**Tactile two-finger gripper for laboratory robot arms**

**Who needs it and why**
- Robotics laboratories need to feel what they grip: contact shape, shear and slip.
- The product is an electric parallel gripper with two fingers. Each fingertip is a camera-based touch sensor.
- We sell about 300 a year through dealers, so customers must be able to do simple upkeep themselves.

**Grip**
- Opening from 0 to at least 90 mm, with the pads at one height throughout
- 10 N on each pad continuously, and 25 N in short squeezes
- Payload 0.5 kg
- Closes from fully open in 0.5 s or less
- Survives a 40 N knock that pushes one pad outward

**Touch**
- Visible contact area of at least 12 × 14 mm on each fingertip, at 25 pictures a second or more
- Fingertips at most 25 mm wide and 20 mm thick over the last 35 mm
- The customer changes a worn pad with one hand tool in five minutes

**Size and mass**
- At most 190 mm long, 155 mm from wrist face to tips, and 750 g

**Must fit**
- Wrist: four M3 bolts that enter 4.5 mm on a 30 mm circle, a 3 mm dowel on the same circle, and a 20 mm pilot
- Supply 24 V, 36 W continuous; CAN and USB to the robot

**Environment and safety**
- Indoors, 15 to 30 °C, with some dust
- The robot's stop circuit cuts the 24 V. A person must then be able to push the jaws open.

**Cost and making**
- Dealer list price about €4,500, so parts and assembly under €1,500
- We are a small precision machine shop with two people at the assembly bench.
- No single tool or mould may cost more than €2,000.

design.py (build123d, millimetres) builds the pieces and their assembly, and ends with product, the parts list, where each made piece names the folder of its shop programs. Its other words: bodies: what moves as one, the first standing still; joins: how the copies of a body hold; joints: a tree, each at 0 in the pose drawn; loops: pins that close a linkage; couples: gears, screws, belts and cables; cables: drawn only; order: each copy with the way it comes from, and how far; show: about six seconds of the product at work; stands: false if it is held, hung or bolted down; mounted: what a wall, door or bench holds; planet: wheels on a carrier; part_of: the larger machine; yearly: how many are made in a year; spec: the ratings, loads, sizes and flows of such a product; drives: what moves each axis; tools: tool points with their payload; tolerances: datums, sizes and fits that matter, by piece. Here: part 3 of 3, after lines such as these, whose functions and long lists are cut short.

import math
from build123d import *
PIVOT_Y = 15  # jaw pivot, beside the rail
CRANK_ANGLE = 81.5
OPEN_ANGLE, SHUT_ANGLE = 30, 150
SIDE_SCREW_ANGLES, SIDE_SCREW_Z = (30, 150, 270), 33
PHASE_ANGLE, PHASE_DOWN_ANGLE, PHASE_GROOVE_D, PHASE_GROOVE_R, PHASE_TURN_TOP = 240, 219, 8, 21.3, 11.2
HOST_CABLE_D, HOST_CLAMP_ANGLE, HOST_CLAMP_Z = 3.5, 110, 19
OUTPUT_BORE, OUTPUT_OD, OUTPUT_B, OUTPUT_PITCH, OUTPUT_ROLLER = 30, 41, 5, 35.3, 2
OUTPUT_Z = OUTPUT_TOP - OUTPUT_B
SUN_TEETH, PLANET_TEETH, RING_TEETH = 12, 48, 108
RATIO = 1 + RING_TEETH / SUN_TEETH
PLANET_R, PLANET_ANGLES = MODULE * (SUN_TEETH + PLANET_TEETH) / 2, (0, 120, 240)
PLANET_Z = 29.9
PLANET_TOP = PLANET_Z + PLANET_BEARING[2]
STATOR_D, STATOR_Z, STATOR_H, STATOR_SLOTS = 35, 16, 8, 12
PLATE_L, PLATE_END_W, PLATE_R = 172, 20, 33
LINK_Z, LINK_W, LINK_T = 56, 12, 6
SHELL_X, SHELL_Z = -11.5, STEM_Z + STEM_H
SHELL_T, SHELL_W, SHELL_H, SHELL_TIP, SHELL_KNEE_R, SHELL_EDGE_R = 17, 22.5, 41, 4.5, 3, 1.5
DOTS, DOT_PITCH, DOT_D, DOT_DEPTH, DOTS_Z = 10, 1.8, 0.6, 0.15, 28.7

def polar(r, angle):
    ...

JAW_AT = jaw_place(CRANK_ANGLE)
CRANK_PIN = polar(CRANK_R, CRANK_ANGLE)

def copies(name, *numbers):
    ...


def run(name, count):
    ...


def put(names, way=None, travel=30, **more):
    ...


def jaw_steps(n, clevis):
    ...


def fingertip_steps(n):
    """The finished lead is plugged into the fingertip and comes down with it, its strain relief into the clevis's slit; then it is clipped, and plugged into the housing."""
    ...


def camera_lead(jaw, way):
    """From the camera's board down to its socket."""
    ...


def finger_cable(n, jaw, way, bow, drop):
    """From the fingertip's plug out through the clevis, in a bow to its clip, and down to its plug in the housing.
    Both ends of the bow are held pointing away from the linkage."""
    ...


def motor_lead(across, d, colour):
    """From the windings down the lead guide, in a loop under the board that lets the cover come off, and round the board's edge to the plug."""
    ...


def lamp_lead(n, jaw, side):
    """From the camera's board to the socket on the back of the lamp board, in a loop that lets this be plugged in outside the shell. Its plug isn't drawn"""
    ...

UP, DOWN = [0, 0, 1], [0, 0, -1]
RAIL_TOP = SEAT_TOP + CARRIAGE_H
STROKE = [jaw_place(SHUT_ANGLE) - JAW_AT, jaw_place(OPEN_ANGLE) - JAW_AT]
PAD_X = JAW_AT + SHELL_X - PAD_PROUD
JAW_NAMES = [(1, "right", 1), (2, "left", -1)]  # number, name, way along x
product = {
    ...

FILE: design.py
    # Glue on a round metal seat is retaining compound for 150 C. The pressed sun and planet pins have it too,
    # all screws have thread locker, and the gears run in grease; none of these is drawn
    "joins": [
        ["Ring gear-1", "Gear case-1", "press"],  # shrunk into the warmed case
        ["Stator-1", "Gear case-1", "glue"], ["Sun gear-1", "Rotor-1", "press"],
        ["Magnet ring-1", "Rotor-1", "glue"], ["Encoder magnet-1", "Rotor-1", "glue"],
        ["Output bearing outer ring-1", "Housing-1", "glue"], ["Output bearing inner ring-1", "Carrier-1", "glue"],
        *[[f"Rotor bearing {ring} ring-{n}", seat, "glue"] for n in (1, 2) for ring, seat in (("outer", "Gear case-1"), ("inner", "Rotor-1"))],
        *[[f"Planet bearing outer ring-{n}", f"Planet gear-{n}", "press"] for n in (1, 2, 3)],
        *[[pin, "Carrier-1", "press"] for pin in run("Planet pin", 3)],
        *[[socket, "Driver board-1", "solder"] for socket in ("Power socket-1", "Host socket-1", "Motor socket-1", *run("Finger socket", 2))],
        ["Lead guide-1", "Gear case-1", "glue"], ["Output seal-1", "Base plate-1", "press"],
        ["Motor plug-1", "Motor socket-1", "press"],  # this plug and the fingers' have latches, which aren't drawn
        *[join for n, side, _ in JAW_NAMES for join in (
            [f"Finger plug-{n}", f"Finger socket-{n}", "press"], [f"Camera plug-{n}", f"Camera socket-{n}", "press"],
            *[[ring, f"Link-{n}", "press"] for ring in copies("Pivot bearing outer ring", 2 * n - 1, 2 * n, 2 * n + 3, 2 * n + 4)],
            *[[dowel, f"Saddle-{n}", "glue"] for dowel in copies("Dowel", 2 * n - 1, 2 * n)],
            [f"Strain relief-{n}", f"{side.title()} clevis-1", "press"], [f"Camera socket-{n}", f"Shell-{n}", "glue"],
            [f"Mirror-{n}", f"Shell-{n}", "glue"], [f"Camera adapter-{n}", f"Shell-{n}", "glue"], [f"Camera board-{n}", f"Camera adapter-{n}", "glue"],
            [f"Window-{n}", f"Pad frame-{n}", "glue"], [f"Gel-{n}", f"Window-{n}", "overmould"], [f"Skin-{n}", f"Gel-{n}", "overmould"], [f"Skin-{n}", f"Pad frame-{n}", "overmould"])],
    ],
    "joints": [
        {"name": "grip", "type": "hinge", "on": "frame", "moves": "crank", "at": [0, 0, OUTPUT_Z + OUTPUT_B / 2], "axis": UP, "range": [OPEN_ANGLE - CRANK_ANGLE, SHUT_ANGLE - CRANK_ANGLE]},
        {"name": "rotor", "type": "hinge", "on": "frame", "moves": "rotor", "at": [0, 0, STATOR_Z + STATOR_H / 2], "axis": UP},
        *[{"name": f"planet {n}", "type": "hinge", "on": "crank", "moves": f"planet {n}", "at": [*polar(PLANET_R, CRANK_ANGLE + a), (PLANET_Z + PLANET_TOP) / 2], "axis": UP}
          for n, a in enumerate(PLANET_ANGLES, 1)],
        *[{"name": f"{side} link", "type": "hinge", "on": "crank", "moves": f"{side} link", "at": [way * CRANK_PIN[0], way * CRANK_PIN[1], LINK_Z + LINK_T / 2], "axis": UP}
          for _, side, way in JAW_NAMES],
        *[{"name": f"{side} jaw", "type": "slide", "on": "frame", "moves": f"{side} jaw", "at": [way * JAW_AT, 0, RAIL_TOP], "axis": [way, 0, 0], "range": STROKE}
          for _, side, way in JAW_NAMES],
    ],
    "loops": [{"between": [f"{side} link", f"{side} jaw"], "at": [way * JAW_AT, way * PIVOT_Y, LINK_Z + LINK_T / 2], "axis": UP} for _, side, way in JAW_NAMES],
    "couples": [
        {"follows": "rotor", "drive": "grip", "ratio": RATIO, "between": ["Sun gear-1", "Planet gear-1"], "planet": True},
        *[{"follows": f"planet {n}", "drive": "grip", "ratio": -RING_TEETH / PLANET_TEETH, "between": [f"Planet gear-{n}", "Ring gear-1"], "planet": True} for n in (1, 2, 3)],
    ],
    # 0.17 and 0.41 N m at the rotor, 10:1 at 90 per cent; no brake, so the jaws can be pushed open without power.
    # The rated torque gives 24 to 50 N a pad. The controller limits the current, by the crank's angle, to 30 N in all until both pads feel the work,
    # and then to 30 N a pad. A carriage bears 0.17 of its static moment at the usual 10 N, and 0.51 at 30 N.
    # The windings lose 2 W at 10 N a pad and 12 W at the rated torque; the gear case's hub takes it to the housing.
    # A thermistor in them cuts the current back from 100 C.
    # The crank never runs faster than it can stop before its limit, 9 degrees from full speed; if 24 V fails, the bridge brakes it into the chopper.
    # The host's 5 V keeps the encoder counting through a stop. Only a cold start homes, slowly and with 5 N, against the open stop.
    "drives": [{"joint": "grip", "by": ["Stator-1", "Magnet ring-1"], "rated": 1.5, "peak": 3.6, "speed": 1200}],
    "tools": [{"on": f"Skin-{n}", "at": [way * PAD_X, 0, SHELL_Z + DOTS_Z], "payload_kg": 0.25} for n, _, way in JAW_NAMES],  # 0.5 kg between the two pads
    # Rails and leads:
    #   24 V, 1.5 A rated and 3 A peak, from the robot through the XT30 socket and the board's 4 A fuse; the robot's stop circuit cuts it.
    #     A 22 ohm chopper takes the braking energy from 26 V, 47 uF damp the switching on, and a diode clamps surges under 39 V.
    #   Motor: three leads of 0.3 mm2, 5.5 A peak, from the DRV8316 bridge (40 V, 8 A) through the motor socket; two more from the thermistor to the controller.
    #   5 V, 0.5 A, from the board's LMR16006 (60 V): the USB hub, and each fingertip through its socket and four-core USB lead.
    #   Lamps: 5 V, 35 mA a fingertip, by two leads from the camera's board.
    #   3.3 V, 0.1 A, from the board's AP2112, fed by this 5 V or the host's: controller, CAN transceiver and the MT6816 encoder under the rotor's magnet.
    #   CAN, the hub's USB pair and the host's 5 V pass the host socket; a clip on the housing takes the pull of the robot's cable.
    "cables": [
        finger_cable(1, "right jaw", 1, ["right jaw", [51, 47, 61], DOWN], [["frame", [37, 10, 30], DOWN], ["frame", [35, 28, 18], [0, 0.6, -0.8]]]),
        finger_cable(2, "left jaw", -1, ["left jaw", [-27, 45, 54], [-0.5, -0.1, -0.8]],
                     [["frame", [-31, 12, 34], [0.9, 0.2, -0.4]], ["frame", [-21, 24, 30], [0.7, 0.7, -0.1]], ["frame", [4, 38, 19], [0.6, 0, -0.8]]]),
        *[camera_lead(f"{side} jaw", way) for _, side, way in JAW_NAMES],
        *[motor_lead(across, 1, f"{colour} plastic") for across, colour in ((-0.55, "red"), (0.55, "yellow"), (1.65, "blue"))],
        *[motor_lead(across, 0.5, "white plastic") for across in (-1.95, -1.4)],  # the thermistor's
        *[lamp_lead(n, f"{side} jaw", pole) for n, side, _ in JAW_NAMES for pole in (-1, 1)],
    ],
    "order": [
        put("Housing-1"),
        {"group": "output", "steps": [
            put("Carrier-1"), put(run("Planet pin", 3), UP), put(["Output bearing outer ring-1", "Output bearing inner ring-1"], UP, 20),
            *[step for n in (1, 2, 3) for step in (
                {"group": f"wheel {n}", "steps": [put(f"Planet gear-{n}"), put([f"Planet bearing outer ring-{n}", f"Planet bearing inner ring-{n}"], DOWN, 10)]},
                put(f"@wheel {n}", DOWN, 10))],
            put("Carrier plate-1", DOWN, 10), put(run("Carrier screw", 3), UP, 20)]},
        put("@output", DOWN, 50), put("Output flange-1", UP, 15), put(run("Flange screw", 3), UP, 20),
        {"group": "rotor", "steps": [put("Rotor-1"), put("Sun gear-1", UP, 10), put("Magnet ring-1", UP, 25), put("Encoder magnet-1", DOWN, 5)]},
        {"group": "motor", "steps": [
            put("Gear case-1"), put("Ring gear-1", UP, 10),  # into the bare case at 150 C; the rest follows when it is cool
            put(["Rotor bearing outer ring-1", "Rotor bearing inner ring-1"], DOWN, 10), put(["Rotor bearing outer ring-2", "Rotor bearing inner ring-2"], UP, 20),
            put(["Stator-1", "Windings-1"], DOWN, 15), put("Lead guide-1", (*polar(1, PHASE_DOWN_ANGLE), 0), 10), put("@rotor", DOWN), put("Circlip-1", UP, 15)]},
        # The lead guide enters its groove first; the rotor is turned slowly by its vents while the sun, and then the ring, find the planets.
        put("@motor", DOWN, 40), *[put(f"Side screw-{n}", (*polar(1, a), 0), 15) for n, a in enumerate(SIDE_SCREW_ANGLES, 1)],
        {"group": "driver", "steps": [
            put("Driver board-1"), put("Power socket-1", DOWN, 10), put(["Motor socket-1", "Host socket-1", *run("Finger socket", 2)], UP, 10),
            put("Rear cover-1", DOWN, 10), put(run("Board screw", 4), UP, 10), put("Motor plug-1", (*polar(1, PHASE_ANGLE), 0), 10)]},
        put("@driver", DOWN, 20), put(run("Cover screw", 4), DOWN, 10),
        put("Base plate-1", UP, 15), put(run("Plate screw", 6), UP, 15), put("Output seal-1", UP, 25), put("Crank-1", UP, 25), put(run("Crank screw", 6), UP, 15),
        {"group": "guide", "steps": [put("Rail-1"), put("Carriage-1", (1, 0, 0), 60), put("Carriage-2", (-1, 0, 0), 60)]},
        put("@guide", UP, 15), put(run("Rail screw", 6), DOWN),
        *[step for n, side, _ in JAW_NAMES for step in jaw_steps(n, f"{side.title()} clevis-1")],
        *[step for n in (1, 2) for step in fingertip_steps(n)],
        *[put(name, (*polar(1, HOST_CLAMP_ANGLE), 0), 10) for name in ("Host clip-1", "Clip screw-3")],
    ],
    "show": [
        {"move": {"grip": OPEN_ANGLE - CRANK_ANGLE}, "seconds": 1.2}, {"move": {"grip": 30}, "seconds": 1.4}, {"move": {"grip": SHUT_ANGLE - CRANK_ANGLE}, "seconds": 1.2},
        {"light": True, "seconds": 0.8}, {"move": {"grip": 0}, "seconds": 1.4}],
    "stands": False, "mounted": ["Rear cover-1"], "part_of": "robot arm",
    "spec": {
        "size": [PLATE_L, None, SHELL_Z + SHELL_H],
        "grams": 660,
        "volts": 24, "watts": 36,
        "mates": [["Rear cover-1", "PCD 30"]],
        "work": [{"drive": "grip", "by": "motor", "out": "right jaw", "travel": 52, "newtons": 20, "rated": 1500}],  # 10 N on each pad, both taken at one jaw
        "loads": [{"on": f"Pad frame-{n}", "newtons": 40, "way": [way, 0, 0], "at": [way * PAD_X, 0, SHELL_Z + DOTS_Z]} for n, _, way in JAW_NAMES],
    },
}
